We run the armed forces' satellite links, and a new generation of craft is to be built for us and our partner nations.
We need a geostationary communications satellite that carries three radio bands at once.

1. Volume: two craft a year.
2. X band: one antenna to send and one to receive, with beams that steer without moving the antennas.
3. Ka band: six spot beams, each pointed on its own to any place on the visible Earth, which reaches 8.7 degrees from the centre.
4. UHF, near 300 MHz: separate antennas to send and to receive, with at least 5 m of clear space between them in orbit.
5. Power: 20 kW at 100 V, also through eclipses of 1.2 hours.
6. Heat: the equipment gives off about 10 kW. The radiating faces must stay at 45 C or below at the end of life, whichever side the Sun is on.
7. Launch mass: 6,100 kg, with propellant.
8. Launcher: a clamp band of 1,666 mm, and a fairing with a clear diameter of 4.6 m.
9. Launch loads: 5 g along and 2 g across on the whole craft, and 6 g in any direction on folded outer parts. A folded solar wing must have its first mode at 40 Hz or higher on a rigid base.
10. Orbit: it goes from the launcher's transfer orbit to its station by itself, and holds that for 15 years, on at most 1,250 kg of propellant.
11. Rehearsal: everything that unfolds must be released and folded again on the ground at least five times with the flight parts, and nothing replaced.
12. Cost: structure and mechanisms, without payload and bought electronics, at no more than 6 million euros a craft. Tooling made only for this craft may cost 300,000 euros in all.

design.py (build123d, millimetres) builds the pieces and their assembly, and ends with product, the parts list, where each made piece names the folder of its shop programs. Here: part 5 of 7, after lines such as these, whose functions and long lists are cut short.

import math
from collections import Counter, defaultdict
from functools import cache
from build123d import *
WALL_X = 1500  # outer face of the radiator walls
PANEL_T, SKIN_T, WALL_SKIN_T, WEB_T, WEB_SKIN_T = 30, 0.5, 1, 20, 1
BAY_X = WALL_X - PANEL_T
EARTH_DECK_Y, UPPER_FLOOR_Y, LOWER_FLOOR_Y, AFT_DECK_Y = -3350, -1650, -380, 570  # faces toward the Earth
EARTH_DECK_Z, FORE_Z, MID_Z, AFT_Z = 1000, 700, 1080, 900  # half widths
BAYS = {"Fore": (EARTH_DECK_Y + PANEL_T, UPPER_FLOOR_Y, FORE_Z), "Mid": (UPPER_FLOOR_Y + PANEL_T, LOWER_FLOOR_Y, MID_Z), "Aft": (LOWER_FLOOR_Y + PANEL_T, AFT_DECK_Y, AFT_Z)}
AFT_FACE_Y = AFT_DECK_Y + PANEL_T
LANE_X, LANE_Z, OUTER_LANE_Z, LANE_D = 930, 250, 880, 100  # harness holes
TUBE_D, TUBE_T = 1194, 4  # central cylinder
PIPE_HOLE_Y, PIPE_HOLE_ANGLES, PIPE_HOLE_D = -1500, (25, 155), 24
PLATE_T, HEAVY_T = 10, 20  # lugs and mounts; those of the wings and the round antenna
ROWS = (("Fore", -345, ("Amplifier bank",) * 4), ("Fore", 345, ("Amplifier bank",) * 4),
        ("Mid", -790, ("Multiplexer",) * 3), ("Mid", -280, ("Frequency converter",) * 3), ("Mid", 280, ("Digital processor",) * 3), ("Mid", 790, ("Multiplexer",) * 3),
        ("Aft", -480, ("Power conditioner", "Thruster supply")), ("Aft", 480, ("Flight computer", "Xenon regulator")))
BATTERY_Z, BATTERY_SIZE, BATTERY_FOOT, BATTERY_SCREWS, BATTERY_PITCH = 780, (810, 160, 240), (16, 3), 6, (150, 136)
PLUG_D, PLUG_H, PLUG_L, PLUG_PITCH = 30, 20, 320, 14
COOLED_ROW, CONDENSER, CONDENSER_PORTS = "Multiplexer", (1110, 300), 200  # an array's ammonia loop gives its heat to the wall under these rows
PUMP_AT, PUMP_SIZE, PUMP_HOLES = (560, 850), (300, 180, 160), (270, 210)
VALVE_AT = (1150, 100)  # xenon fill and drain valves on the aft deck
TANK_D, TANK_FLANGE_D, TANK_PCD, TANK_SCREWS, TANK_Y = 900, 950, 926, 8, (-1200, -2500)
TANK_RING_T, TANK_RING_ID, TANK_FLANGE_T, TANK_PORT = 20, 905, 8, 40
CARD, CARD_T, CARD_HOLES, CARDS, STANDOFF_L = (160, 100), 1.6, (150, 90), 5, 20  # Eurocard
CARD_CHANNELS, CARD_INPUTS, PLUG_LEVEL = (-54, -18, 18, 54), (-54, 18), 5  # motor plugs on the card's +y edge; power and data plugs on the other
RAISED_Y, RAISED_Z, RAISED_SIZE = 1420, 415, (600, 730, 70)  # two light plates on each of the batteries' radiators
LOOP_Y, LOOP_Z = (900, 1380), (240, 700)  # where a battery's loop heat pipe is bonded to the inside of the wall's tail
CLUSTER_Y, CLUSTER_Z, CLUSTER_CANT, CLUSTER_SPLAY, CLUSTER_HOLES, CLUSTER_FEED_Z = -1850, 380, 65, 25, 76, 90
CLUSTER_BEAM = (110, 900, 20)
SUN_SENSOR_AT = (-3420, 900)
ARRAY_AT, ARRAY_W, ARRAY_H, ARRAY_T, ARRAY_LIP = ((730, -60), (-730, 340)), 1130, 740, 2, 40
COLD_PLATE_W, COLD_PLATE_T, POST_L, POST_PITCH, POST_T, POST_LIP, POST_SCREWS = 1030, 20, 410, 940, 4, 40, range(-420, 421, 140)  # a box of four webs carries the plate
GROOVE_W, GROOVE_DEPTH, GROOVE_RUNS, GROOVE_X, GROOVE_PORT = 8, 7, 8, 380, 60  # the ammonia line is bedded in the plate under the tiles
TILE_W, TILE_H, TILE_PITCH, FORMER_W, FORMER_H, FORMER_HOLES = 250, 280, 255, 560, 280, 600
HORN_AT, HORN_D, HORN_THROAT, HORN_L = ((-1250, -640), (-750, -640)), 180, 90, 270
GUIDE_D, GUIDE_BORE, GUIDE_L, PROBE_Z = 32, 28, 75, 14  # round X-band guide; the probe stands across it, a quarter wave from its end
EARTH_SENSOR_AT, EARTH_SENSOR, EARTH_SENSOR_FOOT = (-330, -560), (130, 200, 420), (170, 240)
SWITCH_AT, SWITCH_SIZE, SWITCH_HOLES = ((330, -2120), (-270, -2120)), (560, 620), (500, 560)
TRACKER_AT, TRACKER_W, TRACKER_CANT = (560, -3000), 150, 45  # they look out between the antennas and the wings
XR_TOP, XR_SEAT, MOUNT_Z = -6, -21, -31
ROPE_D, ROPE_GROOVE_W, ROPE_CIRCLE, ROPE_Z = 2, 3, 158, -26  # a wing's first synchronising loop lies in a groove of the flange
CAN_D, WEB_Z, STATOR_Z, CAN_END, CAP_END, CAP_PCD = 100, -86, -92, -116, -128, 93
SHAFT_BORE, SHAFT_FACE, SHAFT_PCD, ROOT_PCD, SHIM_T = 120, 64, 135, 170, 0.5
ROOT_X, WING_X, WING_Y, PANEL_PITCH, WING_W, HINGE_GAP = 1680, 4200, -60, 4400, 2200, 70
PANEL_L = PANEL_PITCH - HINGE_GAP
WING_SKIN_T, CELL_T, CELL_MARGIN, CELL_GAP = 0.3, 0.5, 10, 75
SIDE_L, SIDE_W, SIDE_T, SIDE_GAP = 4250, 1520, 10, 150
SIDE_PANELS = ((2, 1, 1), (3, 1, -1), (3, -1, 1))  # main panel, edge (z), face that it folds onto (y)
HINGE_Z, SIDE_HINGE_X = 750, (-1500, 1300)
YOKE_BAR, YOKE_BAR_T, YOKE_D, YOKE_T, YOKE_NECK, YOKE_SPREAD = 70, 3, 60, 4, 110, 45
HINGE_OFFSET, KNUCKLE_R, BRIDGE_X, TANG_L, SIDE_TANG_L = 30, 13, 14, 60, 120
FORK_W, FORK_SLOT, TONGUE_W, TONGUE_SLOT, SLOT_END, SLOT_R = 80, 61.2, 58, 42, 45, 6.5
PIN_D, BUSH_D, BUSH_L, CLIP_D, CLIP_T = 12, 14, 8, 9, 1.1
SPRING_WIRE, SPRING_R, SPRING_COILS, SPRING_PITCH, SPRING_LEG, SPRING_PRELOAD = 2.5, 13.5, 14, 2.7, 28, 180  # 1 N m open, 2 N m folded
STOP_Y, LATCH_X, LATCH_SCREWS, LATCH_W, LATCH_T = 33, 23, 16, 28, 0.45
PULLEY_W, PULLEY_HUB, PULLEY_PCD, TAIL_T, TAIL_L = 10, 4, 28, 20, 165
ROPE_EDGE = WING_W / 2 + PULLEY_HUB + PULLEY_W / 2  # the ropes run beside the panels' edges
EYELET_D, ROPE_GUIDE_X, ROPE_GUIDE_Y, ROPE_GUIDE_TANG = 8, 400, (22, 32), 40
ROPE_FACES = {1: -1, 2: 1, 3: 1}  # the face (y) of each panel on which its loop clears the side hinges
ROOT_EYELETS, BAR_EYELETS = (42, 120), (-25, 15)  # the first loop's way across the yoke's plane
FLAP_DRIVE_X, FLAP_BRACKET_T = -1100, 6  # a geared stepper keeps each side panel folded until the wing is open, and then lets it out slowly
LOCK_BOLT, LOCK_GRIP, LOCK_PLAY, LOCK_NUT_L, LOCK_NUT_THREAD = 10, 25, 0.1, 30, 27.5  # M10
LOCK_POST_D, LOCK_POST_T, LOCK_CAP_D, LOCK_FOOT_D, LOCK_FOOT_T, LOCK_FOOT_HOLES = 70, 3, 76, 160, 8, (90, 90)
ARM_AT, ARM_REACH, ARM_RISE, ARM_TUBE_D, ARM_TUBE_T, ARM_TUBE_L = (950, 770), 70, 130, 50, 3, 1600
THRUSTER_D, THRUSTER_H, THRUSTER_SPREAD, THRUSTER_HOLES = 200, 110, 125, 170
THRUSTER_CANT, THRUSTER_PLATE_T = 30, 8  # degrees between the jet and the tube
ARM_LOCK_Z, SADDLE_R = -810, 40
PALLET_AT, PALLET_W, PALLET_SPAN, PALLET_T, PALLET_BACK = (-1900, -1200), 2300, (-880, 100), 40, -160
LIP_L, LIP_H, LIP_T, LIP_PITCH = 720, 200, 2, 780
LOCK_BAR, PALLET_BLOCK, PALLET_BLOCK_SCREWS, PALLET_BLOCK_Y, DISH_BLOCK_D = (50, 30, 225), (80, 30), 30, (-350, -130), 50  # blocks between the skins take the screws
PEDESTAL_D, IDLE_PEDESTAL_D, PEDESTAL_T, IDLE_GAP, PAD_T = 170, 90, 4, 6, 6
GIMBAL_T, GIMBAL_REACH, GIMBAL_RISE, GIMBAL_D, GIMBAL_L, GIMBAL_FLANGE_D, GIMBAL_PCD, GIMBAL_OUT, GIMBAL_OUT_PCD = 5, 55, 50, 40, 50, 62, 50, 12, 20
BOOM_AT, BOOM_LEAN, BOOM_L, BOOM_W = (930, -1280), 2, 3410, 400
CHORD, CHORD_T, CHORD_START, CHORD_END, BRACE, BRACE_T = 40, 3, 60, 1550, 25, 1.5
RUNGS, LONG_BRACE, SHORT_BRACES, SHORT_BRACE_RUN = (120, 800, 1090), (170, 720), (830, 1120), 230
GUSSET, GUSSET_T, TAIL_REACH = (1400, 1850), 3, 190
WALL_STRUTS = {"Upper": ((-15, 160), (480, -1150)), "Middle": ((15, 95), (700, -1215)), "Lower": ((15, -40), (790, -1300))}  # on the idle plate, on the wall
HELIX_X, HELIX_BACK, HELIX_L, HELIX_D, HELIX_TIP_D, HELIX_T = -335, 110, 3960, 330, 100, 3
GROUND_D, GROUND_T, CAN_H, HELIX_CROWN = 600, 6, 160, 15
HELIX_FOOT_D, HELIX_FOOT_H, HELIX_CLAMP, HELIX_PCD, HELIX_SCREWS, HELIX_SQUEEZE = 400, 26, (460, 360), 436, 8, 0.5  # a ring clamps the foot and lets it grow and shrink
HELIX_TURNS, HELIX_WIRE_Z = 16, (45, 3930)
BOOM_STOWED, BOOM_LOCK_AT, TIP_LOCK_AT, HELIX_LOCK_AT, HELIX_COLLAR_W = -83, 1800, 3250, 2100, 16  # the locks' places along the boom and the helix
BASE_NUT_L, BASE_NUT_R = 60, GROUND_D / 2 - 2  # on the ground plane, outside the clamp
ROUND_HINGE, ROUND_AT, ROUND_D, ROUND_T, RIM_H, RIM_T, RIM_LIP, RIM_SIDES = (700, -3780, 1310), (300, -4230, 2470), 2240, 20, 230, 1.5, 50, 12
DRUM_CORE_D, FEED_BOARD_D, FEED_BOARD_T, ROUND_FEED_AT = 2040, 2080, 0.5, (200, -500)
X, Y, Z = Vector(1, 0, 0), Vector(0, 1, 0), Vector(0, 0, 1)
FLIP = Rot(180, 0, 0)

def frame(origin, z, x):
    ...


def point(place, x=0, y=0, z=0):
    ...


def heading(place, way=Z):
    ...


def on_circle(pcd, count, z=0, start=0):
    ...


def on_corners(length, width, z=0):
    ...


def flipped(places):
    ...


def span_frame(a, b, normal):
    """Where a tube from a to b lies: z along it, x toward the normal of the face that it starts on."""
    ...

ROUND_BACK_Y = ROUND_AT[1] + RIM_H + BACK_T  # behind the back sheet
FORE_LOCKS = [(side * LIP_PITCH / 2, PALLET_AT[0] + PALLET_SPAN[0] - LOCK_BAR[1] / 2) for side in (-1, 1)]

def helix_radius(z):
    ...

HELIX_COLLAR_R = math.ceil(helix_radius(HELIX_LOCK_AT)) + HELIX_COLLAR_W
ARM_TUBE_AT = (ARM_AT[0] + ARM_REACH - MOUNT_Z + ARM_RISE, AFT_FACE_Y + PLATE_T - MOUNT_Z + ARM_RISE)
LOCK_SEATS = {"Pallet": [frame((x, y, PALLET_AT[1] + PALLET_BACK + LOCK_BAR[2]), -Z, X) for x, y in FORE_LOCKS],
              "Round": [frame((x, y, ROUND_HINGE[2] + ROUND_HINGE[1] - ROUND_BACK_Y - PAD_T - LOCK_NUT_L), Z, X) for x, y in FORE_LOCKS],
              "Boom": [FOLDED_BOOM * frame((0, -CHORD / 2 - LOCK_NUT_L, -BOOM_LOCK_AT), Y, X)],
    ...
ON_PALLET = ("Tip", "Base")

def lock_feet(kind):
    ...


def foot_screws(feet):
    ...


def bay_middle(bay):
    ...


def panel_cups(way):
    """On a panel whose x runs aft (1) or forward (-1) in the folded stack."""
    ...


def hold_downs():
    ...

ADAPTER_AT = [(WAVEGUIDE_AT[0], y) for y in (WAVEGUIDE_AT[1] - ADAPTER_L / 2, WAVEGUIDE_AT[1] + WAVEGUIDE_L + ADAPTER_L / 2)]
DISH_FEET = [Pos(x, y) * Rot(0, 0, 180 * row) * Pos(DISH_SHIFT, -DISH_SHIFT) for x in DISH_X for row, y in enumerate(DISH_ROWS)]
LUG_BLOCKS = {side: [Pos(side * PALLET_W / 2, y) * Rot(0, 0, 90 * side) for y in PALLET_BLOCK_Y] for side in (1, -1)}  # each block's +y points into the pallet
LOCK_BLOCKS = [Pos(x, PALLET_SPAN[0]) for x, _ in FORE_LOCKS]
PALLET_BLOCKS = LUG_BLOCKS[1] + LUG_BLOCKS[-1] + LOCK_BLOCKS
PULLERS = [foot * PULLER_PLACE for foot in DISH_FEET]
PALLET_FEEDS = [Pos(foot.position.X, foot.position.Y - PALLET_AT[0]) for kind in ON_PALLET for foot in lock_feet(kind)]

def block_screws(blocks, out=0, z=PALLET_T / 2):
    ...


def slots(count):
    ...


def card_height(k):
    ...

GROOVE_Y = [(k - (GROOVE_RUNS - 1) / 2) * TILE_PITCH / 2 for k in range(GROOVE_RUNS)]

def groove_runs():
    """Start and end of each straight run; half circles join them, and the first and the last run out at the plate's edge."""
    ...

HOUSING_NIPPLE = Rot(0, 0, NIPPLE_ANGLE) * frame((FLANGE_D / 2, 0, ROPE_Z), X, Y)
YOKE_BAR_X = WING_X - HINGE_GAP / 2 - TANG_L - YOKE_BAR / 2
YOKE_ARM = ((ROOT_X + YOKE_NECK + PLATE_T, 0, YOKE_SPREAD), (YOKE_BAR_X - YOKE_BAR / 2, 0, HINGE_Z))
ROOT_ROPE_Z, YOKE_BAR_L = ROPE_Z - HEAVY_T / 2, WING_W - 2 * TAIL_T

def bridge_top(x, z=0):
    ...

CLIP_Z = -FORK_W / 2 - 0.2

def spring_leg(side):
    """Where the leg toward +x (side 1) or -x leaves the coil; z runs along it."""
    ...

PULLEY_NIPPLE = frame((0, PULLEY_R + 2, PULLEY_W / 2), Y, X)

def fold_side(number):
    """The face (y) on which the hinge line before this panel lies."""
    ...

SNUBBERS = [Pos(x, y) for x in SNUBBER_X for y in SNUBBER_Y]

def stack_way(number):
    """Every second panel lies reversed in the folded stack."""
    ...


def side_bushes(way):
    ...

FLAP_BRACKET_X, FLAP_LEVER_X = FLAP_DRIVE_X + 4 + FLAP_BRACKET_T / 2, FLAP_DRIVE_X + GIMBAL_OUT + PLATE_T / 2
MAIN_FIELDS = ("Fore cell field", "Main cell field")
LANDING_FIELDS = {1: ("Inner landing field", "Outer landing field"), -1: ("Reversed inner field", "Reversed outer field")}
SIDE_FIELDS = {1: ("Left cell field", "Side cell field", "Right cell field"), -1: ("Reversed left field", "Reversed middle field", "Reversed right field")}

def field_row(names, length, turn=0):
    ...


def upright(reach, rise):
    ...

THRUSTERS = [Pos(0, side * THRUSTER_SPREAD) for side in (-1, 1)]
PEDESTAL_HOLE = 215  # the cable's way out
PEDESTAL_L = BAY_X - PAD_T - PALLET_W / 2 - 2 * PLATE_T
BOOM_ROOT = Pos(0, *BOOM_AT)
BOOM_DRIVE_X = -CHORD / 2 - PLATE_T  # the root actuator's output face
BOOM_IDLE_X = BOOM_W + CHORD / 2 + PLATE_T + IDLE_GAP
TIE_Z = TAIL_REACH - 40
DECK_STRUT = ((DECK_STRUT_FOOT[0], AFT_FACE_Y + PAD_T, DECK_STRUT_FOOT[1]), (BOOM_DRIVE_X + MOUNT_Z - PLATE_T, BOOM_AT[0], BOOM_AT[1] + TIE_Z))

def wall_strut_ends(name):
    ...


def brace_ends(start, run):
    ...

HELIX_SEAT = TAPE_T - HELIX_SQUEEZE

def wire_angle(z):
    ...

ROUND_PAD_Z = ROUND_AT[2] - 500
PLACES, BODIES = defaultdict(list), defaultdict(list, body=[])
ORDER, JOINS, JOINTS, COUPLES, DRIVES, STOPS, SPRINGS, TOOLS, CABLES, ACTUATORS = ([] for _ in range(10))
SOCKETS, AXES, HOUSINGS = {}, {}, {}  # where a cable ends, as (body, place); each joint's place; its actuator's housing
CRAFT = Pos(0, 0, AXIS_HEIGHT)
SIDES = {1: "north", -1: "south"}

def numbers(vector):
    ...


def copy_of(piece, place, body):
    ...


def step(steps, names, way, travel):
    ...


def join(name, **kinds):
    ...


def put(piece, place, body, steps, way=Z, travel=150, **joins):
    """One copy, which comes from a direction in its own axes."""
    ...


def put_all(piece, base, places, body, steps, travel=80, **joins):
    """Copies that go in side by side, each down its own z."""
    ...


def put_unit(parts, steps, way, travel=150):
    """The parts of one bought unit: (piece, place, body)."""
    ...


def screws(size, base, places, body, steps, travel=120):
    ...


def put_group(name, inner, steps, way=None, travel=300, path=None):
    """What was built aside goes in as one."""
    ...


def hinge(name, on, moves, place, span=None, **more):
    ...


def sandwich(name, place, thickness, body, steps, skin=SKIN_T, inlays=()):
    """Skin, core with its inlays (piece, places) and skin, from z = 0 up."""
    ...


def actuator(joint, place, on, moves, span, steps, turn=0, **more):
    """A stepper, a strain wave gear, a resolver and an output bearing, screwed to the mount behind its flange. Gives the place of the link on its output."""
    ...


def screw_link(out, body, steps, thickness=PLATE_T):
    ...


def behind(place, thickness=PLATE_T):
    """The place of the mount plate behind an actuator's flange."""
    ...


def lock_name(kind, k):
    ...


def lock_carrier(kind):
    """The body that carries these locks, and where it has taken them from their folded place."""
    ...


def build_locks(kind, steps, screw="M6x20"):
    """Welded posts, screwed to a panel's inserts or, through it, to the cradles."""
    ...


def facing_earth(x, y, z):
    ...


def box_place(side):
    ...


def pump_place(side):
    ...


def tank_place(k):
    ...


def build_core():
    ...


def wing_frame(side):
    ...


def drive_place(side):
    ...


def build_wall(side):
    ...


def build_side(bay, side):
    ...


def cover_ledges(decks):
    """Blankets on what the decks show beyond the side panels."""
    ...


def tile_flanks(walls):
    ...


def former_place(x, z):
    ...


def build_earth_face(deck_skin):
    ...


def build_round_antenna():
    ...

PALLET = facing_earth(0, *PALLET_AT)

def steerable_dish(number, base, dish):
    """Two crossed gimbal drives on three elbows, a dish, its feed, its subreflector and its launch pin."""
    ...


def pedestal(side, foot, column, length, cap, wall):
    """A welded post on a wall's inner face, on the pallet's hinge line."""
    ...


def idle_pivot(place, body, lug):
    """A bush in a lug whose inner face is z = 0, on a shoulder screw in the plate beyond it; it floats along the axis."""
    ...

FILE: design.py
def build_pallet(walls):
    half = PALLET_W / 2
    steps = pedestal(1, "Pedestal foot", "Drive pedestal", PEDESTAL_L + MOUNT_Z, "Mount ring", walls[1])
    out = actuator("pallet", PALLET * frame((half + PLATE_T, 0, 0), -X, Y), "body", "pallet", (0, 90), steps)
    put_group("pallet drive", steps, ORDER_MAIN, -Z, 600)
    put_group("pallet pivot", pedestal(-1, "Idle foot", "Idle pedestal", PEDESTAL_L - IDLE_GAP, "Idle cap", walls[-1]), ORDER_MAIN, -Z, 600)

    steps = []
    base = PALLET * Pos(0, 0, PALLET_BACK)
    inlays = (("Pallet block", PALLET_BLOCKS), ("Dish block", DISH_FEET), ("Puller block", PULLERS), ("Pallet insert", foot_screws(PALLET_FEEDS)))
    back, core, _ = sandwich("Pallet", base, PALLET_T, "pallet", steps, inlays=inlays)
    put_all("Pallet grommet", base, PALLET_FEEDS, "pallet", steps, glue=[core])
    for kind in ON_PALLET:
        build_locks(kind, steps)
    put("Pallet drive lug", PALLET * frame((half, 0, 0), X, Y), "pallet", steps)
    lug = put("Pallet idle lug", PALLET * frame((-half - PLATE_T, 0, 0), X, Y), "pallet", steps, -Z)
    for blocks in LUG_BLOCKS.values():
        screws("M6x30", base, block_screws(blocks, PLATE_T), "pallet", steps)
    for k in (-1, 0, 1):
        put("Pallet lip", PALLET * Pos(k * LIP_PITCH, PALLET_SPAN[0], PALLET_BACK) * Rot(0, 0, 90), "pallet", steps, -X, glue=[back])
    for block in LOCK_BLOCKS:
        put("Launch lock", base * block * Pos(0, -LOCK_BAR[1] / 2), "pallet", steps, -Y)
    screws("M6x40", base, block_screws(LOCK_BLOCKS, LOCK_BAR[1]), "pallet", steps)
    put_group("pallet", steps, ORDER_MAIN, path=[-X * 4, -Y * 300, -Z * 1200])
    screw_link(out, "pallet", ORDER_MAIN)
    idle_pivot(PALLET * frame((-half, 0, 0), X, Y), "pallet", lug)
    for number, foot in enumerate(DISH_FEET, 1):
        steerable_dish(number, base * foot * Pos(0, 0, PALLET_T), ORDER_MAIN)


# ---- Helix antenna on its boom

BOOM = CRAFT * BOOM_ROOT * Rot(BOOM_LEAN, 0, 0)
HELIX = BOOM * frame((HELIX_X, HELIX_BACK, -BOOM_L), -Y, X)


def build_boom(wall, deck_skin):
    steps, root = [], CRAFT * BOOM_ROOT
    axis = root * frame((BOOM_DRIVE_X, 0, 0), X, Z)
    mount = put("Boom mount", behind(axis), "body", steps)
    tie = put("Boom tie", root * frame((BOOM_DRIVE_X + MOUNT_Z, 0, TIE_Z), X, Z), "body", steps, weld=[mount])
    idle = put("Boom idle plate", root * frame((BOOM_IDLE_X, 0, 0), X, Z), "body", steps, weld=[tie])
    for name in WALL_STRUTS:
        a, b = wall_strut_ends(name)
        leg = put(f"{name} strut", CRAFT * span_frame(a, b, X), "body", steps, weld=[idle])
        put("Strut pad", CRAFT * frame(b, X, Y), "body", steps, weld=[leg], glue=[wall])
    leg = put("Deck strut", CRAFT * span_frame(*DECK_STRUT, Y), "body", steps, -Z, weld=[mount])
    put("Strut pad", facing_earth(*DECK_STRUT[0]), "body", steps, weld=[leg], glue=[deck_skin])
    out = actuator("boom root", axis, "body", "boom", (BOOM_STOWED, 15), steps, 180 + BOOM_LEAN, after={"pallet": 90, "boom tip": -90})
    put_group("boom truss", steps, ORDER_MAIN, path=[Y * 10, -Z * 900])

    steps = []
    long = put("Long chord", BOOM * Pos(0, 0, -CHORD_START) * FLIP, "boom", steps)
    web = [put("Boom rung", BOOM * frame((CHORD / 2, 0, -z), X, Y), "boom", steps, weld=[long]) for z in RUNGS]
    for piece, start, run in [("Long brace", LONG_BRACE[0], LONG_BRACE[1] - LONG_BRACE[0])] + [("Short brace", z, SHORT_BRACE_RUN) for z in SHORT_BRACES]:
        web.append(put(piece, BOOM * span_frame(*brace_ends(start, run), X), "boom", steps, Y, weld=[long]))
    web.append(put("Boom gusset", BOOM * frame((0, GUSSET_T / 2, 0), -Y, X), "boom", steps, weld=[long]))
    short = put("Short chord", BOOM * Pos(BOOM_W, 0, -CHORD_START) * FLIP, "boom", steps, X, weld=web)
    put("Boom drive lug", out, "boom", steps, -Z, weld=[long])
    lug = put("Boom idle lug", out * Pos(0, 0, BOOM_W + CHORD + PLATE_T), "boom", steps, weld=[short])
    tip = BOOM * frame((MOUNT_Z - CHORD / 2 - PLATE_T, 0, -BOOM_L), -X, Z)
    put("Boom mount", behind(tip), "boom", steps, weld=[long])
    for z in (BOOM_LOCK_AT, TIP_LOCK_AT):
        put("Lock nut", BOOM * frame((0, -CHORD / 2 - LOCK_NUT_L, -z), Y, X), "boom", steps, -Z, weld=[long])
    tip_out = actuator("boom tip", tip, "boom", "helix", (-270, 0), steps, 90, after={"boom root": -40})
    put_group("boom", steps, ORDER_MAIN, path=[X * 4, -Z * 500])
    screw_link(out, "boom", ORDER_MAIN)
    idle_pivot(out * Pos(0, 0, BOOM_W + CHORD + PLATE_T) * FLIP, "boom", lug)

    steps = []
    ground = put("Ground plane", HELIX * Pos(0, 0, -GROUND_T), "helix", steps)
    put("Helix lug", tip_out, "helix", steps, -X, weld=[ground])
    put("Helix can", HELIX * Pos(0, 0, -GROUND_T - CAN_H), "helix", steps, -Z, weld=[ground])
    put("Base nut", HELIX * frame((0, BASE_NUT_L - BASE_NUT_R, LOCK_BAR[0] / 2), -Y, Z), "helix", steps, X, weld=[ground])
    put_group("helix base", steps, ORDER_MAIN, path=[-X * 10, Y * 400])
    screw_link(tip_out, "helix", ORDER_MAIN)
    put("Helix gasket", HELIX, "helix", ORDER_MAIN, glue=[ground])
    steps, holes = [], on_circle(HELIX_PCD, HELIX_SCREWS, start=180 / HELIX_SCREWS)
    cone = put("Helix cone", HELIX * Pos(0, 0, HELIX_SEAT), "helix", steps)
    collar = put("Helix collar", HELIX * Pos(0, 0, HELIX_LOCK_AT - HEAVY_T / 2) * Rot(0, 0, -90), "helix", steps, travel=HELIX_L - HELIX_LOCK_AT + 50, glue=[cone])
    put("Lock nut", HELIX * frame((0, -HELIX_COLLAR_R - LOCK_NUT_L, HELIX_LOCK_AT), Y, X), "helix", steps, -Z, glue=[collar])
    put_group("helix cone", steps, ORDER_MAIN, heading(HELIX))
    put_all("Helix spacer", HELIX, holes, "helix", ORDER_MAIN)
    clamp = HELIX * Pos(0, 0, HELIX_SEAT + HELIX_FOOT_H)
    put("Helix clamp", clamp, "helix", ORDER_MAIN, travel=HELIX_L)
    screws("M5x40", clamp * Pos(0, 0, GROUND_T), holes, "helix", ORDER_MAIN)


# ---- Thruster arms

def build_arm(side, deck_skin):
    name, steps = f"{SIDES[side]} arm", ORDER_MAIN
    place = CRAFT * frame((side * ARM_AT[0], AFT_FACE_Y + PLATE_T - MOUNT_Z, ARM_AT[1]), Y, X * -side)
    put("Mount ring", behind(place), "body", steps, glue=[deck_skin])
    on, raised = "body", {"after": {f"{name} lift": 90 * side}}
    for joint, span, turn, more in (("base", (-135, 45), 0, raised), ("lift", (0, 120), -90, {}), ("roll", (-90, 90), 90, raised)):
        link = f"{name} {joint}"
        out = actuator(link, place, on, link, sorted(side * end for end in span), steps, side * turn, **more)
        socket = put("Arm socket" if joint == "roll" else "Arm elbow", out, link, steps, travel=100)
        screw_link(out, link, steps)
        place, on = out * upright(ARM_REACH, ARM_RISE) * Pos(0, 0, -MOUNT_Z), link
    boom, head = [], out * Pos(0, 0, PLATE_T + ARM_TUBE_L) * Rot(0, THRUSTER_CANT, 0)
    plate = put("Thruster plate", head, on, boom)
    shank = put("Arm tube", out * Pos(0, 0, PLATE_T), on, boom, -Z, weld=[plate], glue=[socket])
    seat = CRAFT * LOCK_SEATS["Arm"][side < 0]
    saddle = put("Arm saddle", seat * frame((0, -HEAVY_T / 2, LOCK_NUT_L + SADDLE_R), Y, -Z), on, boom, -Z, ARM_TUBE_L, weld=[shank])
    put("Lock nut", seat, on, boom, -Z, weld=[saddle])
    for k, thruster in enumerate(THRUSTERS, 1):
        put("Hall thruster", head * thruster * Pos(0, 0, THRUSTER_PLATE_T), on, boom)
        screws("M5x12", head * thruster, on_corners(THRUSTER_HOLES, THRUSTER_HOLES, THRUSTER_PLATE_T + 6), on, boom)
        SOCKETS[f"{name} thruster {k}"] = (on, head * thruster * Pos(0, 0, THRUSTER_PLATE_T) * FLIP)
    put_group(f"{name} boom", boom, steps, path=[heading(out) * 70, Y * 400])
    TOOLS.append({"on": plate, "at": numbers(head.position), "payload_kg": 0.03})  # it carries only its thrusters; this is their thrust of 0.3 N


# ---- Wings

def dress_fork(place, body, steps):
    nut = place * frame((-BRIDGE_X, STOP_Y, 0), X, Y)
    aside = []
    screw = put("Stop screw", nut * Pos(0, 0, 2 * BRIDGE_X - 4), body, aside)
    put("Nut", nut, body, aside, -Z, 30)
    put_group(f"stop {len(PLACES['Nut'])}", aside, steps, heading(nut), 60)
    return screw


def dress_tongue(place, tongue, body, steps):
    for turn in (Pos(), FLIP):
        put("Hinge bush", place * turn * Pos(0, 0, TONGUE_W / 2), body, steps, travel=30, press=[tongue])
    return put("Screw M3x6, thread lock", place * bridge_top(LATCH_X), body, steps, travel=30)


def wing_panel(skin, core, fittings, inlays, place, thickness, fields, way, body, steps):
    """Skin, core, the tangs of the hinge halves and the other inlays, skin, and cell fields. Gives the hinge halves, the inlays and the skins."""
    turned = Pos() if way > 0 else Pos(0, 0, WING_SKIN_T) * Rot(0, 180, 0)  # a reversed panel's skins are turned over
    back = put(skin, place * turned, body, steps)
    middle = put(core, place * Pos(0, 0, WING_SKIN_T), body, steps, glue=[back])
    halves, others = ([copy_of(piece, at, body) for piece, at in pieces] for pieces in (fittings, inlays))
    step(steps, halves + others, heading(place), 100)
    front = put(skin, place * Pos(0, 0, thickness - WING_SKIN_T) * turned, body, steps, Z * way, glue=[middle])
    for name in halves + others:
        blade = name.startswith(("Rope guide", "Flap"))  # it stands on edge between the skins, and is bonded by its sides
        join(name, glue=[back, front] * (not blade) + [middle] * (blade or name in halves))
    for field, places in fields.items():
        put_all(field, place * Pos(0, 0, thickness), places, body, steps, glue=[front])
    return halves, others, (back, front)


def close_hinges(joint, on, moves, places, stops, tongues, teeth, **more):
    """Springs, pins and latches of one hinge line."""
    for place, stop, tongue, tooth in zip(places, stops, tongues, teeth):
        aside = []
        spring = put("Hinge spring", place, on, aside)
        put("Spring arbor", place, on, aside, travel=60)
        put_group(f"spring {len(SPRINGS) + 1}", aside, ORDER_MAIN, heading(place, -Y), 80)
        put("Hinge pin", place, on, ORDER_MAIN, travel=100)
        put("Pin clip", place * Pos(0, 0, CLIP_Z - CLIP_T) * Rot(0, 0, 90), on, ORDER_MAIN, -X, 40)
        leaf = put("Latch leaf", place * bridge_top(0), on, ORDER_MAIN, travel=40)
        put_all("Latch screw, thread lock", place * bridge_top(0), [Pos(-LATCH_X, k * LATCH_SCREWS / 2, LATCH_T) for k in (-1, 1)], on, ORDER_MAIN, 40)
        tips = [numbers(point(place * spring_leg(k), z=SPRING_LEG)) for k in (-1, 1)]
        SPRINGS.append({"copy": spring, "from": [on, tips[0]], "to": [moves, tips[1]]})
    hinge(joint, on, moves, places[0] * FLIP, (0, 180), holds_by=[leaf, tooth], **more)
    STOPS.append({"joint": joint, "at": 0, "between": [tongue, stop]})


def wing_plane(side):
    return wing_frame(side) * Pos(0, WING_Y, 0)


def line_x(number):
    return WING_X + (number - 1) * PANEL_PITCH


def main_hinge(side, number, z=0):
    return wing_plane(side) * frame((line_x(number), fold_side(number) * HINGE_OFFSET, z), Z * -fold_side(number), X)


def side_line(side, number, edge, face, x):
    return wing_plane(side) * frame((line_x(number) + PANEL_PITCH / 2 + edge * x, face * HINGE_OFFSET, edge * (WING_W + HINGE_GAP) / 2), X * edge * face, Z * edge)


def flap_drive(side, number, edge, face):
    """The back of the stepper's flange."""
    return side_line(side, number, edge, face, FLAP_DRIVE_X) * (Pos() if face > 0 else FLIP)


FORK = Rot(0, 180, 0)


def pulley_end(side, number, fork_side):
    """The place of a pulley's tail at one end of a hinge line, and of the pulley; the ropes alternate between the wing's two edges."""
    line = main_hinge(side, number) * (FORK if fork_side else Pos())
    outward = heading(line).dot(heading(wing_plane(side), Z * fold_side(number) * (-1 if fork_side else 1))) > 0
    return line * Pos(0, 0, WING_W / 2 - TAIL_T if outward else -WING_W / 2), line * (Pos() if outward else FORK) * Pos(0, 0, WING_W / 2 + PULLEY_HUB)


def sync_pulley(place, body, steps):
    pulley = put("Sync pulley", place, body, steps, travel=40)
    screws("M4x25", place, on_circle(PULLEY_PCD, 2, PULLEY_W), body, steps)
    put("Rope nipple", place * PULLEY_NIPPLE, body, steps, travel=12, glue=[pulley])


def rope_guides(side, number):
    if number not in ROPE_FACES:
        return []
    face, edge = ROPE_FACES[number], -fold_side(number)
    return [wing_plane(side) * frame((x, 0, edge * WING_W / 2), X * face * edge, Y * face) * Pos(0, 0, -PLATE_T / 2) for x in (line_x(number) + ROPE_GUIDE_X, line_x(number + 1) - ROPE_GUIDE_X)]


def rope_run(number, k):
    """Where the strand on side k (y) of the loop to this hinge line leaves its first eyelet and enters its second."""
    if number == 1:
        return Vector(ROOT_X + YOKE_NECK + PLATE_T, ROOT_EYELETS[k > 0], ROOT_ROPE_Z), Vector(YOKE_BAR_X - YOKE_BAR / 2 - PLATE_T, BAR_EYELETS[k > 0], -ROPE_EDGE)
    y, z = sorted(ROPE_FACES[number - 1] * y for y in ROPE_GUIDE_Y)[k > 0], fold_side(number) * ROPE_EDGE
    return Vector(line_x(number - 1) + ROPE_GUIDE_X + PLATE_T / 2, y, z), Vector(line_x(number) - ROPE_GUIDE_X - PLATE_T / 2, y, z)


def rope_tensioner(side, number, body):
    a, b = rope_run(number, ROPE_FACES.get(number - 1, 1))
    put("Rope tensioner", wing_plane(side) * span_frame((a + b) / 2, b, Z * fold_side(number)), body, ORDER_MAIN, X, 40)


def side_joint(side, number, edge):
    return f"{SIDES[side]} side panel {number} {'a' if edge > 0 else 'b'}"


def build_side_panel(side, number, edge, face, places, stops, on):
    flap, steps, seat, way = side_joint(side, number, edge), [], flap_drive(side, number, edge, face), edge * stack_way(number)
    back, out = panel_middle(side, number) * Rot(0, 0, 90 - 90 * edge) * Pos(0, (WING_W + SIDE_W) / 2 + SIDE_GAP, -face * HINGE_OFFSET - SIDE_T / 2), seat * Pos(0, 0, GIMBAL_OUT)
    inlays = [("Flap lever", out)] + [("Side bush", back * at * Pos(0, 0, WING_SKIN_T)) for at in side_bushes(way)]
    core = "Side wing core" if way > 0 else "Reversed side core"
    tongues, _, skins = wing_panel("Side wing skin", core, [("Side tongue", place) for place in places], inlays, back, SIDE_T, field_row(SIDE_FIELDS[way], SIDE_L), way, flap, steps)
    teeth = [dress_tongue(place, tongue, flap, steps) for place, tongue in zip(places, tongues)]
    for skin, level in zip(skins, (back * FLIP, back * Pos(0, 0, SIDE_T))):
        put_all("Snubber", level, SNUBBERS, flap, steps, 30, glue=[skin])
    put_group(flap, steps, ORDER_MAIN, heading(places[0], X))
    close_hinges(flap, on, flap, places, stops, tongues, teeth)
    parts = put_unit([("Gimbal case", seat, on), ("Gimbal output", out, flap)], ORDER_MAIN, -heading(seat), 80)
    screws("M3x10", seat, flipped(on_circle(GIMBAL_PCD, 3)), on, ORDER_MAIN)
    screws("M3x16", out, on_circle(GIMBAL_OUT_PCD, 3, PLATE_T), flap, ORDER_MAIN)
    DRIVES.append({"joint": flap, "by": parts, "rated": 10, "peak": 15, "speed": 0.5})
    SOCKETS[flap] = (on, seat * Pos(0, 0, -GIMBAL_L) * FLIP)


def panel_middle(side, number):
    return wing_plane(side) * frame((line_x(number) + PANEL_PITCH / 2, 0, 0), -Y, X)


def build_wing(side):
    name, plane, steps = SIDES[side], wing_plane(side), []
    shaft, on, root = f"{name} wing shaft", f"{name} yoke", f"{name} root"
    folded = {f"{name} wing": 180, **{side_joint(side, number, edge): 180 for number, edge, _ in SIDE_PANELS}}
    axis, flange = wing_frame(side) * frame((ROOT_X, 0, -HEAVY_T / 2), Z, -X), drive_place(side) * Pos(0, 0, SHAFT_FACE)
    foot = put("Root foot", flange, shaft, steps)
    put("Root cheek", behind(axis, HEAVY_T), shaft, steps, -X, weld=[foot])
    put_group(f"{root} bracket", steps, ORDER_MAIN, X * side)
    screws("M8x20", flange, on_circle(ROOT_PCD, 4, PLATE_T), shaft, ORDER_MAIN)
    out = actuator(root, axis, shaft, on, (0, 90), ORDER_MAIN, 180, after=folded)
    put("Rope nipple", axis * HOUSING_NIPPLE * Pos(0, 0, 0.7), shaft, ORDER_MAIN, travel=12, glue=[HOUSINGS[root]])

    steps = []
    lug = put("Yoke lug", out, on, steps)
    neck, end = plane * frame((ROOT_X + YOKE_NECK, 0, 0), X, Y), plane * frame((YOKE_BAR_X - YOKE_BAR / 2 - PLATE_T, 0, -ROPE_EDGE), X, Y)
    plate = put("Yoke plate", neck, on, steps, weld=[lug])
    arms = [put("Yoke arm", plane * turn * span_frame(*YOKE_ARM, X), on, steps, weld=[plate]) for turn in (Pos(), FLIP)]
    bar = put("Yoke bar", plane * Pos(YOKE_BAR_X, 0, -YOKE_BAR_L / 2), on, steps, X, weld=arms)
    guide = put("Bar guide", end, on, steps, -Y, weld=[bar])
    lines = {number: [main_hinge(side, number, k * HINGE_Z) for k in (-1, 1)] for number in range(1, 5)}
    for place in lines[1]:
        put("Yoke fork", place * FORK, on, steps, -X, weld=[bar])
    tail, pulley = pulley_end(side, 1, True)
    put("Pulley tail", tail, on, steps, -X, weld=[bar])
    stops = [dress_fork(place, on, steps) for place in lines[1]]
    sync_pulley(pulley, on, steps)
    put_all("Rope eyelet", neck, [Pos(y, ROOT_ROPE_Z) for y in ROOT_EYELETS], on, steps, 12, glue=[plate])
    put_all("Rope eyelet", end, [Pos(y, 0) for y in BAR_EYELETS], on, steps, 12, glue=[guide])
    put_group(on, steps, ORDER_MAIN, path=[heading(out) * 10, X * side * 500])
    screw_link(out, on, ORDER_MAIN, HEAVY_T)

    drive, ratio = root, 2
    for number in range(1, 5):
        body, joint, steps, middle, way = f"{name} panel {number}", f"{name} hinge {number}", [], panel_middle(side, number), stack_way(number)
        edges = [(edge, face, [side_line(side, number, edge, face, x) for x in SIDE_HINGE_X]) for panel, edge, face in SIDE_PANELS if panel == number]
        forks = lines.get(number + 1, []) + [place for _, _, places in edges for place in places]
        fittings = [("Hinge tongue", place) for place in lines[number]] + [("Hinge fork", place * FORK) for place in forks]
        guides, pulleys = rope_guides(side, number), [pulley_end(side, number, False)] + [pulley_end(side, number + 1, True)] * (number < 3)
        inlays = [("Rope guide", place) for place in guides] + [("Pulley tail", tail) for tail, _ in pulleys]
        inlays += [("Flap bracket", side_line(side, number, edge, face, FLAP_BRACKET_X) * FORK * Pos(0, 0, -FLAP_BRACKET_T / 2)) for edge, face, _ in edges]
        inlays += [("End cup" if number == 4 else "Panel cup", middle * at * (FLIP if number % 2 else Pos())) for at in panel_cups(way)]
        core = f"{('First', 'Second', 'Third', 'Fourth')[number - 1]} wing core"
        fields = field_row(LANDING_FIELDS[way], PANEL_L) if number in (2, 3) else field_row(MAIN_FIELDS, PANEL_L, 90 - 90 * way)
        halves, others, _ = wing_panel("Wing skin", core, fittings, inlays, middle * Pos(0, 0, -PANEL_T / 2), PANEL_T, fields, way, body, steps)
        teeth = [dress_tongue(place, tongue, body, steps) for place, tongue in zip(lines[number], halves)]
        own_stops = [dress_fork(place, body, steps) for place in forks]
        for _, pulley in pulleys:
            sync_pulley(pulley, body, steps)
        for place, guide in zip(guides, others):
            put_all("Rope eyelet", place, [Pos(y, ROPE_EDGE - WING_W / 2) for y in ROPE_GUIDE_Y], body, steps, 12, glue=[guide])
        COUPLES.append({"follows": joint, "drive": drive, "ratio": ratio, "cable": True})
        put_group(body, steps, ORDER_MAIN, X * side)
        close_hinges(joint, on, body, lines[number], stops, halves, teeth)
        rope_tensioner(side, number, on)
        for k, (edge, face, places) in enumerate(edges, 1):
            build_side_panel(side, number, edge, face, places, own_stops[2 * k:], body)
        on, stops, drive, ratio = body, own_stops, joint, 1


ORDER_MAIN = []

def build_satellite():
    decks = build_core()
    walls = {side: build_wall(side) for side in SIDES}
    for bay in BAYS:
        for side in SIDES:
            build_side(bay, side)
    cover_ledges(decks)
    tile_flanks(walls)
    build_earth_face(decks["Earth deck"][2])
    build_round_antenna()
    build_pallet(walls)
    build_locks("Arm", ORDER_MAIN)
    for side in SIDES:
        build_arm(side, decks["Aft deck"][0])
    build_boom(walls[1], decks["Aft deck"][0])
    for side in SIDES:
        build_wing(side)
    ORDER.extend(ORDER_MAIN)


# ======== Harness, pipes and synchronising cables

LEADS, SIGNAL, MOTOR, POWER = (3, "white plastic"), (4, "black rubber"), (6, "black rubber"), (8, "black rubber")  # POWER: two cores of 6 mm2, for 30 A
BUNDLE, FLAT, COAX = (14, "white plastic"), (4, "white plastic"), (6, "blue plastic")  # a wing's 110 A in two cores of 25 mm2, then in a flat strap
PIPE, COOLANT, ROPE = (4, "stainless steel"), (6, "stainless steel"), (ROPE_D, "stainless steel")
CONDITIONER, SUPPLY, COMPUTER, REGULATOR = (-480, 0), (-480, 1), (480, 0), (480, 1)  # row and slot on a wall
LEAD, HARNESS_X, TAKEN = 60, 1030, Counter()
BUNDLE_SPOTS = sorted(((10 * i, 10 * j) for i in range(-4, 5) for j in range(-4, 5)), key=lambda spot: math.hypot(*spot))


def rounded(kind, *legs):
    """A run round corners, as (body, point, direction); each leg is a body and the corners that it carries."""
    corners = [(body, corner) for body, *points in legs for corner in points]
    runs = [b - a for (_, a), (_, b) in zip(corners, corners[1:])]
    through = [(*corners[0], runs[0])]
    for (body, corner), before, after in zip(corners[1:], runs, runs[1:]):
        back = min(7 * kind[0], 0.48 * before.length, 0.48 * after.length)
        through += [(body, corner - before.normalized() * back, before), (body, corner + after.normalized() * back, after)]
    return through + [(*corners[-1], runs[-1])]


def lay(kind, through):
    CABLES.append({"d": kind[0], "finish": kind[1], "through": [[body, numbers(at), numbers(way.normalized())] for body, at, way in through]})


def cable(kind, *legs):
    lay(kind, rounded(kind, *legs))


def take(*key):
    TAKEN[key] += 1
    return TAKEN[key] - 1


def on(body, place, *corners):
    return body, *[point(place, *corner) for corner in corners]


def craft(*corners):
    return on("body", CRAFT, *corners)


def backward(leg):
    return leg[0], *leg[:0:-1]


def into(socket, x=0, lead=LEAD, y=0):
    return on(*SOCKETS[socket], (x, y, lead), (x, y, 0))


def out_of(side, unit):
    """The next free socket on a wall unit; they stand in two rows."""
    socket = (side, *unit)
    column, row = divmod(take(*socket), 2)
    return backward(into(socket, PLUG_PITCH * (column + 1 + row / 2) - PLUG_L / 2, abs(SOCKETS[socket][1].position.X) - HARNESS_X, PLUG_PITCH * (row - 0.5)))


def lane(side, z, *stations):
    """The next free place in a bundle that runs along y through the harness holes."""
    across, up = BUNDLE_SPOTS[take("lane", side, z)]
    return craft(*[(side * LANE_X + across, y, z + up) for y in stations])


def through_web(side):
    """The next free place in the middle web's hole, from -z to +z."""
    across, along = BUNDLE_SPOTS[take("web", side)]
    return craft(*[(side * LANE_X + across, bay_middle("Mid") + along, k * LANE_Z / 2) for k in (-1, 1)])


def twist(joint, near, far, start, end, shift=0):
    """Two legs that cross a joint along its axis, so that the cable only twists."""
    return on(near, AXES[joint], (shift, 0, start)), on(far, AXES[joint], (shift, 0, end))


def card_plug(side, card, x, edge):
    level = card_height(card) + CARD_T + PLUG_LEVEL
    return on("body", box_place(side), (x, edge * CARD[1] / 2, level), (x, edge * (CARD[1] / 2 + 2 * LEAD), level))


def channel_of(side):
    card, number = divmod(take("channel", side), len(CARD_CHANNELS))
    return card_plug(side, card, CARD_CHANNELS[number], 1)


BOX_Y, BEHIND_DECK = BAYS["Mid"][0] + 120, AFT_FACE_Y + 60


def lay_wall_cables(side):
    x = side * LANE_X
    for bay, z, units in ROWS:
        last = len(units) - 1
        for k in list(range(last)) * (2 if (z, 1) == SUPPLY else 1):
            cable(POWER, out_of(side, (z, k)), backward(out_of(side, (z, k + 1))))
        if bay != "Aft":
            cable(POWER, out_of(side, CONDITIONER), lane(side, math.copysign(LANE_Z, z), -250, bay_middle(bay) + slots(len(units))[last]), backward(out_of(side, (z, last))))
    cable(MOTOR, out_of(side, CONDITIONER), backward(out_of(side, COMPUTER)))
    cable(COAX, out_of(side, COMPUTER), lane(side, -LANE_Z, -250, -630), backward(out_of(side, (-280, 2))))  # commands and telemetry
    for card in range(CARDS):
        for kind, unit, plug in zip((MOTOR, SIGNAL), (CONDITIONER, COMPUTER), CARD_INPUTS):
            inlet = card_plug(side, card, plug, -1)
            cable(kind, out_of(side, unit), lane(side, -LANE_Z, -250, BOX_Y + 200), ("body", inlet[2] + Y * 200), backward(inlet))
    for number, corner in enumerate(on_corners(2, 2), 1):
        if corner.position.X == side:
            for kind, unit, pin in ((MOTOR, CONDITIONER, 6), (SIGNAL, COMPUTER, -6)):
                cable(kind, out_of(side, unit), lane(side, corner.position.Y * LANE_Z, -250, -900), into(f"wheel {number}", pin))
    for k in (-1, 1):
        battery, (start, end), (low, high) = (k * BATTERY_Z, 0), LOOP_Y, LOOP_Z
        for _ in range(2):
            cable(POWER, out_of(side, battery), backward(out_of(side, CONDITIONER)))
        going, coming = RAISED_Z - COOLANT[0], RAISED_Z + COOLANT[0]
        corners = ((BEHIND_DECK, going), (start, going), (start, low), (end, low), (end, high), (start, high), (start, coming), (BEHIND_DECK, coming))
        cable(COOLANT, out_of(side, battery), lane(side, k * LANE_Z, 400, BEHIND_DECK), craft(*[(side * (BAY_X - COOLANT[0] / 2), y, k * z) for y, z in corners]),
              lane(side, k * LANE_Z, BEHIND_DECK, 400), backward(out_of(side, battery)))
        wall = CRAFT * frame((side * WALL_X, CLUSTER_Y, 0), X * side, Y * k * side)
        top = CLUSTER_BEAM[2] + 16
        for kind, unit, beside in ((SIGNAL, COMPUTER, 3), (PIPE, REGULATOR, -3)):
            cable(kind, out_of(side, unit), lane(side, k * LANE_Z, -250, CLUSTER_Y),
                  on("body", wall, (beside, CLUSTER_FEED_Z, -500), (beside, CLUSTER_FEED_Z, top), (beside, CLUSTER_Z - 26, top)))
    sun_y, sun_z = SUN_SENSOR_AT[0], side * SUN_SENSOR_AT[1]
    way_out = [lane(side, LANE_Z, -250, BOX_Y), lane(side, OUTER_LANE_Z, BOX_Y, sun_y)] if side > 0 else [
        lane(side, -LANE_Z, -250, BOX_Y + 100), lane(side, -OUTER_LANE_Z, BOX_Y + 100, -3200), craft((x, -3200, -EARTH_DECK_Z - 40), (x, sun_y, -EARTH_DECK_Z - 40))]
    cable(SIGNAL, out_of(side, COMPUTER), *way_out, craft((side * (BAY_X - 100), sun_y, sun_z), (side * WALL_X, sun_y, sun_z)))
    turn = math.radians(PIPE_HOLE_ANGLES[side < 0])
    port = tank_place(side < 0) * Pos(0, 0, -TANK_D / 2 - TANK_PORT)
    spoke = [(r * math.cos(turn), y, r * math.sin(turn)) for r, y in ((480, point(port, z=-80).Y), (480, PIPE_HOLE_Y), (800, PIPE_HOLE_Y))]
    cable(PIPE, on("body", port, (0, 0, 0), (0, 0, -80)), craft(*spoke), lane(side, LANE_Z, PIPE_HOLE_Y + 100, 100), backward(out_of(side, REGULATOR)))
    x, z = side * VALVE_AT[0], VALVE_AT[1]
    cable(PIPE, out_of(side, REGULATOR), craft((side * HARNESS_X, 450, z), (x, 450, z), (x, AFT_DECK_Y - 10, z)))


def lay_array_cables(side):
    """Supply and signal to the beam former and on to the outer tiles; the inner four plug straight into it."""
    former, fore = former_place(*ARRAY_AT[side < 0]), EARTH_DECK_Y - 70
    for kind, unit, start, pin in ((POWER, CONDITIONER, -250, 6), (COAX, (280, 0), -1600, -6)):
        cable(kind, out_of(side, unit), lane(side, LANE_Z, start, fore), on("body", former, (pin, 0, POST_L - 70), (pin, 0, FORMER_H)))
    for turn in range(0, 360, 90):
        for y in (-TILE_PITCH / 2, TILE_PITCH / 2):
            cable(COAX, on("body", former * Rot(0, 0, turn), (FORMER_W / 2, y, 100), (1.5 * TILE_PITCH, y, 100), (1.5 * TILE_PITCH, y, -COLD_PLATE_T)))


def lay_cooling_loop(side):
    """Ammonia: pump > cold plate > the upper side's condenser > the wall's two > the lower side's > pump."""
    plate, level, fore = facing_earth(ARRAY_AT[side < 0][0], EARTH_DECK_Y - POST_L, ARRAY_AT[side < 0][1]), COLD_PLATE_T - GROOVE_DEPTH + COOLANT[0] / 2, EARTH_DECK_Y - 90
    x, top, runs = PUMP_SIZE[0] / 4, PUMP_SIZE[2] / 2 + PLUG_H, groove_runs()
    outlet, socket, inlet = (on("body", pump_place(side), (x, y, top), (x, y, top + 120 + y)) for y in (-35, 0, 35))

    def port(y):
        return on("body", plate, (-GROOVE_X, y, 90 - POST_L), (-GROOVE_X, y, level), (0, y, level))

    def stub(z, k):
        _, near, end = into((side, z), k * CONDENSER_PORTS / 2, 40)
        return "body", near - X * side * (BAY_X - HARNESS_X), near, end

    def side_stub(face, k):
        """The one nearer to the wall (1), or the other."""
        _, near, end = into(("side condenser", side, face), k * face * side * CONDENSER_PORTS / 2, 40)
        return "body", near - Z * face * LEAD, near, end
    bedded = []
    for (start, end), (onward, _) in zip(runs, runs[1:]):
        way = math.copysign(1, end[0])
        bedded += [("body", point(plate, *at, level), heading(plate, along)) for at, along in ((end, X * way), ((end[0] + way * TILE_PITCH / 4, (end[1] + onward[1]) / 2), Y), (onward, X * -way))]
    upper, lower = (z for _, z, units in ROWS[::-1] if COOLED_ROW in units)
    lay(COOLANT, rounded(COOLANT, outlet, lane(side, LANE_Z, BOX_Y + 60, fore), port(GROOVE_Y[0])) + bedded
        + rounded(COOLANT, backward(port(GROOVE_Y[-1])), lane(side, LANE_Z, fore, BOX_Y - 40), side_stub(1, -1)))
    cable(COOLANT, backward(side_stub(1, 1)), stub(upper, -side))
    cable(COOLANT, backward(stub(upper, side)), backward(through_web(side)), stub(lower, -side))
    cable(COOLANT, backward(stub(lower, side)), side_stub(-1, 1))
    cable(COOLANT, backward(side_stub(-1, -1)), through_web(side), backward(inlet))
    cable(MOTOR, out_of(side, CONDITIONER), lane(side, LANE_Z, -250, BOX_Y + 100), backward(socket))


def lay_lock_cables():
    """Each lock has a switch of its own in a conditioner."""
    def up_post(kind, k, x, y, z):
        foot = CRAFT * lock_feet(kind)[k]
        return craft((x, y, z)), on("body", foot, (0, 0, LOCK_FOOT_T)), on(*SOCKETS[lock_name(kind, k)], (0, 0, 0))
    for side in SIDES:
        for k in range(len(hold_downs())):
            name = lock_name(f"{SIDES[side]} wing", k)
            y, z = point(CRAFT.inverse() * SOCKETS[name][1]).Y, point(CRAFT.inverse() * SOCKETS[name][1]).Z
            level = math.copysign(LANE_Z, z)
            if y < 0:
                cable(SIGNAL, out_of(side, CONDITIONER), lane(side, level, -250, y), into(name, lead=BAY_X - HARNESS_X))
            else:  # between the aft deck and the arm, then along the wall
                cable(SIGNAL, out_of(side, CONDITIONER), lane(side, level, 450, BEHIND_DECK), craft((side * (BAY_X - 100), BEHIND_DECK, z - math.copysign(LEAD, z))), into(name))
        k, (x, y) = side > 0, FORE_LOCKS[side > 0]
        for kind, face in (("Round", 1), ("Pallet", -1)):
            cable(SIGNAL, out_of(side, CONDITIONER), lane(side, face * LANE_Z, -250, y), craft((side * 800, y, face * 610)), *up_post(kind, k, x, y, face * 610))
        cable(SIGNAL, out_of(side, CONDITIONER), craft((side * HARNESS_X, 480, ARM_LOCK_Z)), craft((side * ARM_TUBE_AT[0], 480, ARM_LOCK_Z)), on(*SOCKETS[lock_name("Arm", side < 0)], (0, 0, 0)))
    for side, kind in zip(SIDES, ("Boom", "Helix")):
        (x, y, _), z = lock_feet(kind)[0].position, 65 - MID_Z
        cable(SIGNAL, out_of(side, CONDITIONER), lane(side, -LANE_Z, -250, -1050), craft((side * LANE_X, -1050, z), (x, -1050, z)), *up_post(kind, 0, x, y, z))


def lay_cross_ties():
    """The two halves share one bus, and each computer reaches the other's wheels and sensors."""
    for kind, unit, y in ((POWER, CONDITIONER, -200), (POWER, CONDITIONER, -180), (SIGNAL, COMPUTER, -200), (SIGNAL, COMPUTER, -180)):
        z = math.copysign(TUBE_D / 2 + 160, unit[0])
        cable(kind, out_of(1, unit), craft((LANE_X, y, z), (-LANE_X, y, z)), backward(out_of(-1, unit)))


def lay_repeater_cables(side):
    """The signal's way: multiplexers > converters > processor > converters > amplifiers > multiplexers."""
    converter, ahead = -280, UPPER_FLOOR_Y - 100
    cable(COAX, out_of(side, (-790, 1)), backward(out_of(side, (converter, 1))))
    cable(COAX, out_of(side, (converter, 2)), through_web(side), backward(out_of(side, (280, 2))))
    cable(COAX, out_of(side, (converter, 0)), through_web(side), craft((side * LANE_X, -1300, 500)), backward(out_of(side, (790, 0))))
    cable(COAX, out_of(side, (converter, 0)), lane(side, -LANE_Z, -1450, ahead), backward(out_of(side, (-345, 3))))
    cable(COAX, out_of(side, (converter, 2)), through_web(side), lane(side, LANE_Z, -1200, ahead), backward(out_of(side, (345, 3))))
    for k in (-1, 1):
        cable(COAX, out_of(side, (k * 345, 2)), lane(side, k * LANE_Z, -2000, -1500), backward(out_of(side, (k * 790, 0))))


def lay_payload_cables():
    for face in SIDES:
        for (x, y), kind in (*[(at, COAX) for at in SWITCH_AT], (TRACKER_AT, SIGNAL)):
            side = face if x > 0 else -face
            start = [out_of(side, (face * 345, 2))] if kind is COAX else [out_of(side, COMPUTER), lane(side, face * LANE_Z, -250, y)]
            cable(kind, *start, craft((side * 800, y, face * 610), (face * x, y, face * 610), (face * x, y, face * FORE_Z)))
        side, z = -face, face * 610  # the waveguide takes the foremost amplifier's output to a multiplexer
        (x, ahead), (_, astern) = ADAPTER_AT
        for y, start in ((ahead, [out_of(side, (face * 345, 0))]), (astern, [out_of(side, (face * 790, 0)), lane(side, face * LANE_Z, -1500, astern)])):
            cable(COAX, *start, craft((side * 800, y, z), (face * x, y, z), (face * x, y, face * (FORE_Z - 10))))
    below = EARTH_DECK_Y + 160
    for x, z in HORN_AT:
        x += GUIDE_D / 2 + 4
        cable(COAX, out_of(-1, (-345, 0)), craft((-1000, below, z), (x, below, z), (x, EARTH_DECK_Y + GUIDE_L + 2, z)))
    x, z = EARTH_SENSOR_AT
    cable(SIGNAL, out_of(-1, COMPUTER), lane(-1, -LANE_Z, -250, below), craft((x - 300, below, z), (x, below, z), (x, EARTH_DECK_Y, z)))

    hinge_y, feed_x, feed_z = ROUND_HINGE[1], ROUND_AT[0] + ROUND_FEED_AT[0], ROUND_AT[2] + ROUND_FEED_AT[1]
    cable(MOTOR, channel_of(1), through_web(1), lane(1, OUTER_LANE_Z, BOX_Y, hinge_y), into("round antenna"))
    cable(COAX, out_of(1, (790, 0)), lane(1, OUTER_LANE_Z, BOX_Y, hinge_y - 150), craft((ROUND_HINGE[0] - 150, hinge_y - 150, OUTER_LANE_Z)), *twist("round antenna", "body", "round antenna", 160, 50),
          on("round antenna", CRAFT, (ROUND_HINGE[0] - 40, hinge_y, ROUND_PAD_Z), (feed_x, ROUND_BACK_Y + 80, feed_z), (feed_x, ROUND_AT[1] - ROUND_T, feed_z)))


def lay_pallet_cables():
    hole_x, floor = BAY_X - PAD_T - PEDESTAL_L - MOUNT_Z + PEDESTAL_HOLE, PALLET_BACK + PALLET_T + 14
    on_skin = floor - 10  # under the swinging gimbals
    cable(MOTOR, channel_of(1), lane(1, -OUTER_LANE_Z, BOX_Y - 40, PALLET_AT[0]), on("body", PALLET, (hole_x, 300, 0), (hole_x, 20, 0)), into("pallet", lead=45))

    def from_conditioner(side):
        return [out_of(side, CONDITIONER), lane(side, -LANE_Z, -250, BOX_Y + 100), lane(side, -OUTER_LANE_Z, BOX_Y + 100, PALLET_AT[0])]

    def over_hinge(side, shift, lead, level=floor):
        """Along the hinge's axis, and between the two rows of dishes to that point."""
        return (on("body", PALLET, (side * 1120, 200, shift), (side * 1120, 0, shift)),
                on("pallet", PALLET, (side * 1020, 0, shift), (side * 1020 + shift, -350, floor), (lead.X, -350 + shift, level), (lead.X, lead.Y, level)))
    for number in range(1, len(DISH_FEET) + 1):
        side = 1 if number > 3 else -1
        for end in ("tilt", "sweep", "feed", "pin"):
            shift = 7 * (take("pallet", side) - 6)
            if end == "feed":
                sx = -SWITCH_AT[side > 0][0]
                start = [craft((sx + side * 225, SWITCH_AT[0][1] + shift, -FORE_Z - 170), (sx + side * 225, SWITCH_AT[0][1] + shift, -FORE_Z - 250))]
            elif end == "pin":
                start = from_conditioner(side)
            else:
                start = [channel_of(side), lane(side, -OUTER_LANE_Z, BOX_Y - 40, PALLET_AT[0])]
            body, *plug = into(f"dish {number} {end}", lead=40)
            legs = over_hinge(side, shift, point(PALLET.inverse(), *plug[0]), on_skin)
            cable(COAX if end == "feed" else SIGNAL, *start, *legs, (body, *plug[end == "pin":]))
    for side, kind, feed in zip(SIDES, ON_PALLET, PALLET_FEEDS):
        foot = lock_carrier(kind)[1] * lock_feet(kind)[0]
        cable(SIGNAL, *from_conditioner(side), *over_hinge(side, 7 * (take("pallet", side) - 6), feed.position), on("pallet", foot, (0, 0, LOCK_FOOT_T)), on(*SOCKETS[lock_name(kind, 0)], (0, 0, 0)))


def lay_boom_cables():
    """They follow the deck strut and the tie, out of the folded helix's way, and cross both joints on their axes."""
    foot, (x, y, z) = DECK_STRUT
    for end in ("boom root", "boom tip", "helix"):
        shift = 8 * take("boom")
        start = [out_of(-1, (-790, 2)), lane(-1, -LANE_Z, -900, BEHIND_DECK)] if end == "helix" else [channel_of(-1), lane(-1, -LANE_Z, BOX_Y, BEHIND_DECK)]
        start.append(craft((shift - LANE_X, BEHIND_DECK, foot[2] + 40 + shift), (foot[0] + 80, BEHIND_DECK, foot[2] - 20 + shift), (x - 50, y - 70, z + 60 + shift)))
        if end == "boom root":
            cable(MOTOR, *start, craft((x - 150, y - 70, z - 60)), into(end))
            continue
        beside = CHORD / 2 + shift - 4
        run = [craft((330, y - 70, z + 60 + shift), (330, y - 70, z - 60)), *twist("boom root", "body", "boom", 360, 110, shift - 12),
               on("boom", BOOM, (70, beside + 30, -70), (0, beside, -TAIL_REACH - 50), (0, beside, 300 - BOOM_L))]
        if end == "boom tip":
            cable(MOTOR, *start, *run, on("boom", BOOM, (140, beside, 150 - BOOM_L)), into(end))
            continue
        # The feed comes to the tip joint's axis through the one quarter that the lug and the ground plane never reach
        quarter = AXES["boom tip"] * Rot(0, 0, 135)
        cable(COAX, *start, *run, on("boom", BOOM, (15, 110, 60 - BOOM_L)), on("boom", quarter, (105, 0, -80), (105, 0, 32)), *twist("boom tip", "boom", "helix", 32, 98),
              on("helix", HELIX, (HELIX_D / 2 + 15, -120, HELIX_BACK), (HELIX_D / 2 + 10, -100, HELIX_WIRE_Z[0]), (HELIX_D / 2 + 3, 0, HELIX_WIRE_Z[0])))
    # The helix's conductor, wound on its former
    turns, (low, high) = [], HELIX_WIRE_Z
    for k in range(6 * HELIX_TURNS + 1):
        z = low + k * (high - low) / (6 * HELIX_TURNS)
        place = HELIX * Rot(0, 0, wire_angle(z)) * Pos(helix_radius(z) + 2.5, 0, z)
        turns.append(("helix", place.position, heading(place, Vector(0, 2 * math.pi * (helix_radius(z) + 2.5), (high - low) / HELIX_TURNS))))
    lay((3, "#3c0e06 plastic"), turns)


def lay_arm_cables(side):
    """The lines pass the lift joint behind the stowed tube, where the tube never comes, and cross the base and lift joints on their axes, but the roll joint beside its axis."""
    base, lift, roll = (f"{SIDES[side]} arm {joint}" for joint in ("base", "lift", "roll"))

    def from_box(y):
        return [channel_of(side), lane(side, -LANE_Z, BOX_Y, -250), lane(side, LANE_Z, -250, y)]
    cable(MOTOR, *from_box(420), craft((side * LANE_X, 420, ARM_AT[1] - 150)), into(base))
    lines = [(MOTOR, from_box(BEHIND_DECK), joint) for joint in (lift, roll)]
    lines += [(kind, [out_of(side, unit), lane(side, LANE_Z, 450, BEHIND_DECK)], f"{SIDES[side]} arm thruster {k}") for k in (1, 2) for kind, unit in ((MOTOR, SUPPLY), (PIPE, REGULATOR))]
    for n, (kind, legs, end) in enumerate(lines):
        shift = 7 * (n - 2.5)
        legs += [on("body", AXES[base], (130 + shift, -300 * side, 20), (130 + shift, -150 * side, 330)), *twist(base, "body", base, 330, 250, shift)]
        if end == lift:
            legs.append(on(base, AXES[lift], (-120, shift, CAP_END - 80)))
        else:
            legs += [on(base, AXES[lift], (shift, -150 * side, -70), (shift, -150 * side, 370)), *twist(lift, base, lift, 370, 270, shift)]
        if end == roll:
            legs.append(on(lift, AXES[roll], (-130, shift, CAP_END - 80)))
        elif end != lift:
            beside = ARM_TUBE_D / 2 + 8
            legs += [on(lift, AXES[roll], (-130, shift, 60)), on(roll, AXES[roll], (-110, shift, 400), (-beside, shift, 520), (-beside, shift, ARM_TUBE_L - 600), (-beside, shift - 60 * side, ARM_TUBE_L - 350))]
        cable(kind, *legs, into(end, shift if "thruster" in end else 0))


TRUNK_Z = 350  # the cables run between the rows on which the snubbers land


def along_wing(side, last, aside):
    """From the yoke's bar along the panels' backs, crossing each hinge on its axis."""
    name, plane, back = SIDES[side], wing_plane(side), PANEL_T / 2 + 3.5
    near = f"{name} yoke"
    legs = [on(near, plane, (YOKE_BAR_X - 10, YOKE_BAR / 2 + 4, HINGE_Z - 60 - aside), (YOKE_BAR_X + 50, YOKE_BAR / 2 + 4, HINGE_Z - 150 - aside))]
    for number in range(1, last + 1):
        x, y, body = line_x(number), fold_side(number) * HINGE_OFFSET, f"{name} panel {number}"
        legs += [on(near, plane, (x - 10, back, 500 - aside), (x, y, 450 - aside)),
                 on(body, plane, (x, y, 250 - aside), (x + 10, back, 200 - aside), (x + 200, back, TRUNK_Z - aside), (x + PANEL_PITCH - 200, back, TRUNK_Z - aside))]
        near = body
    return legs
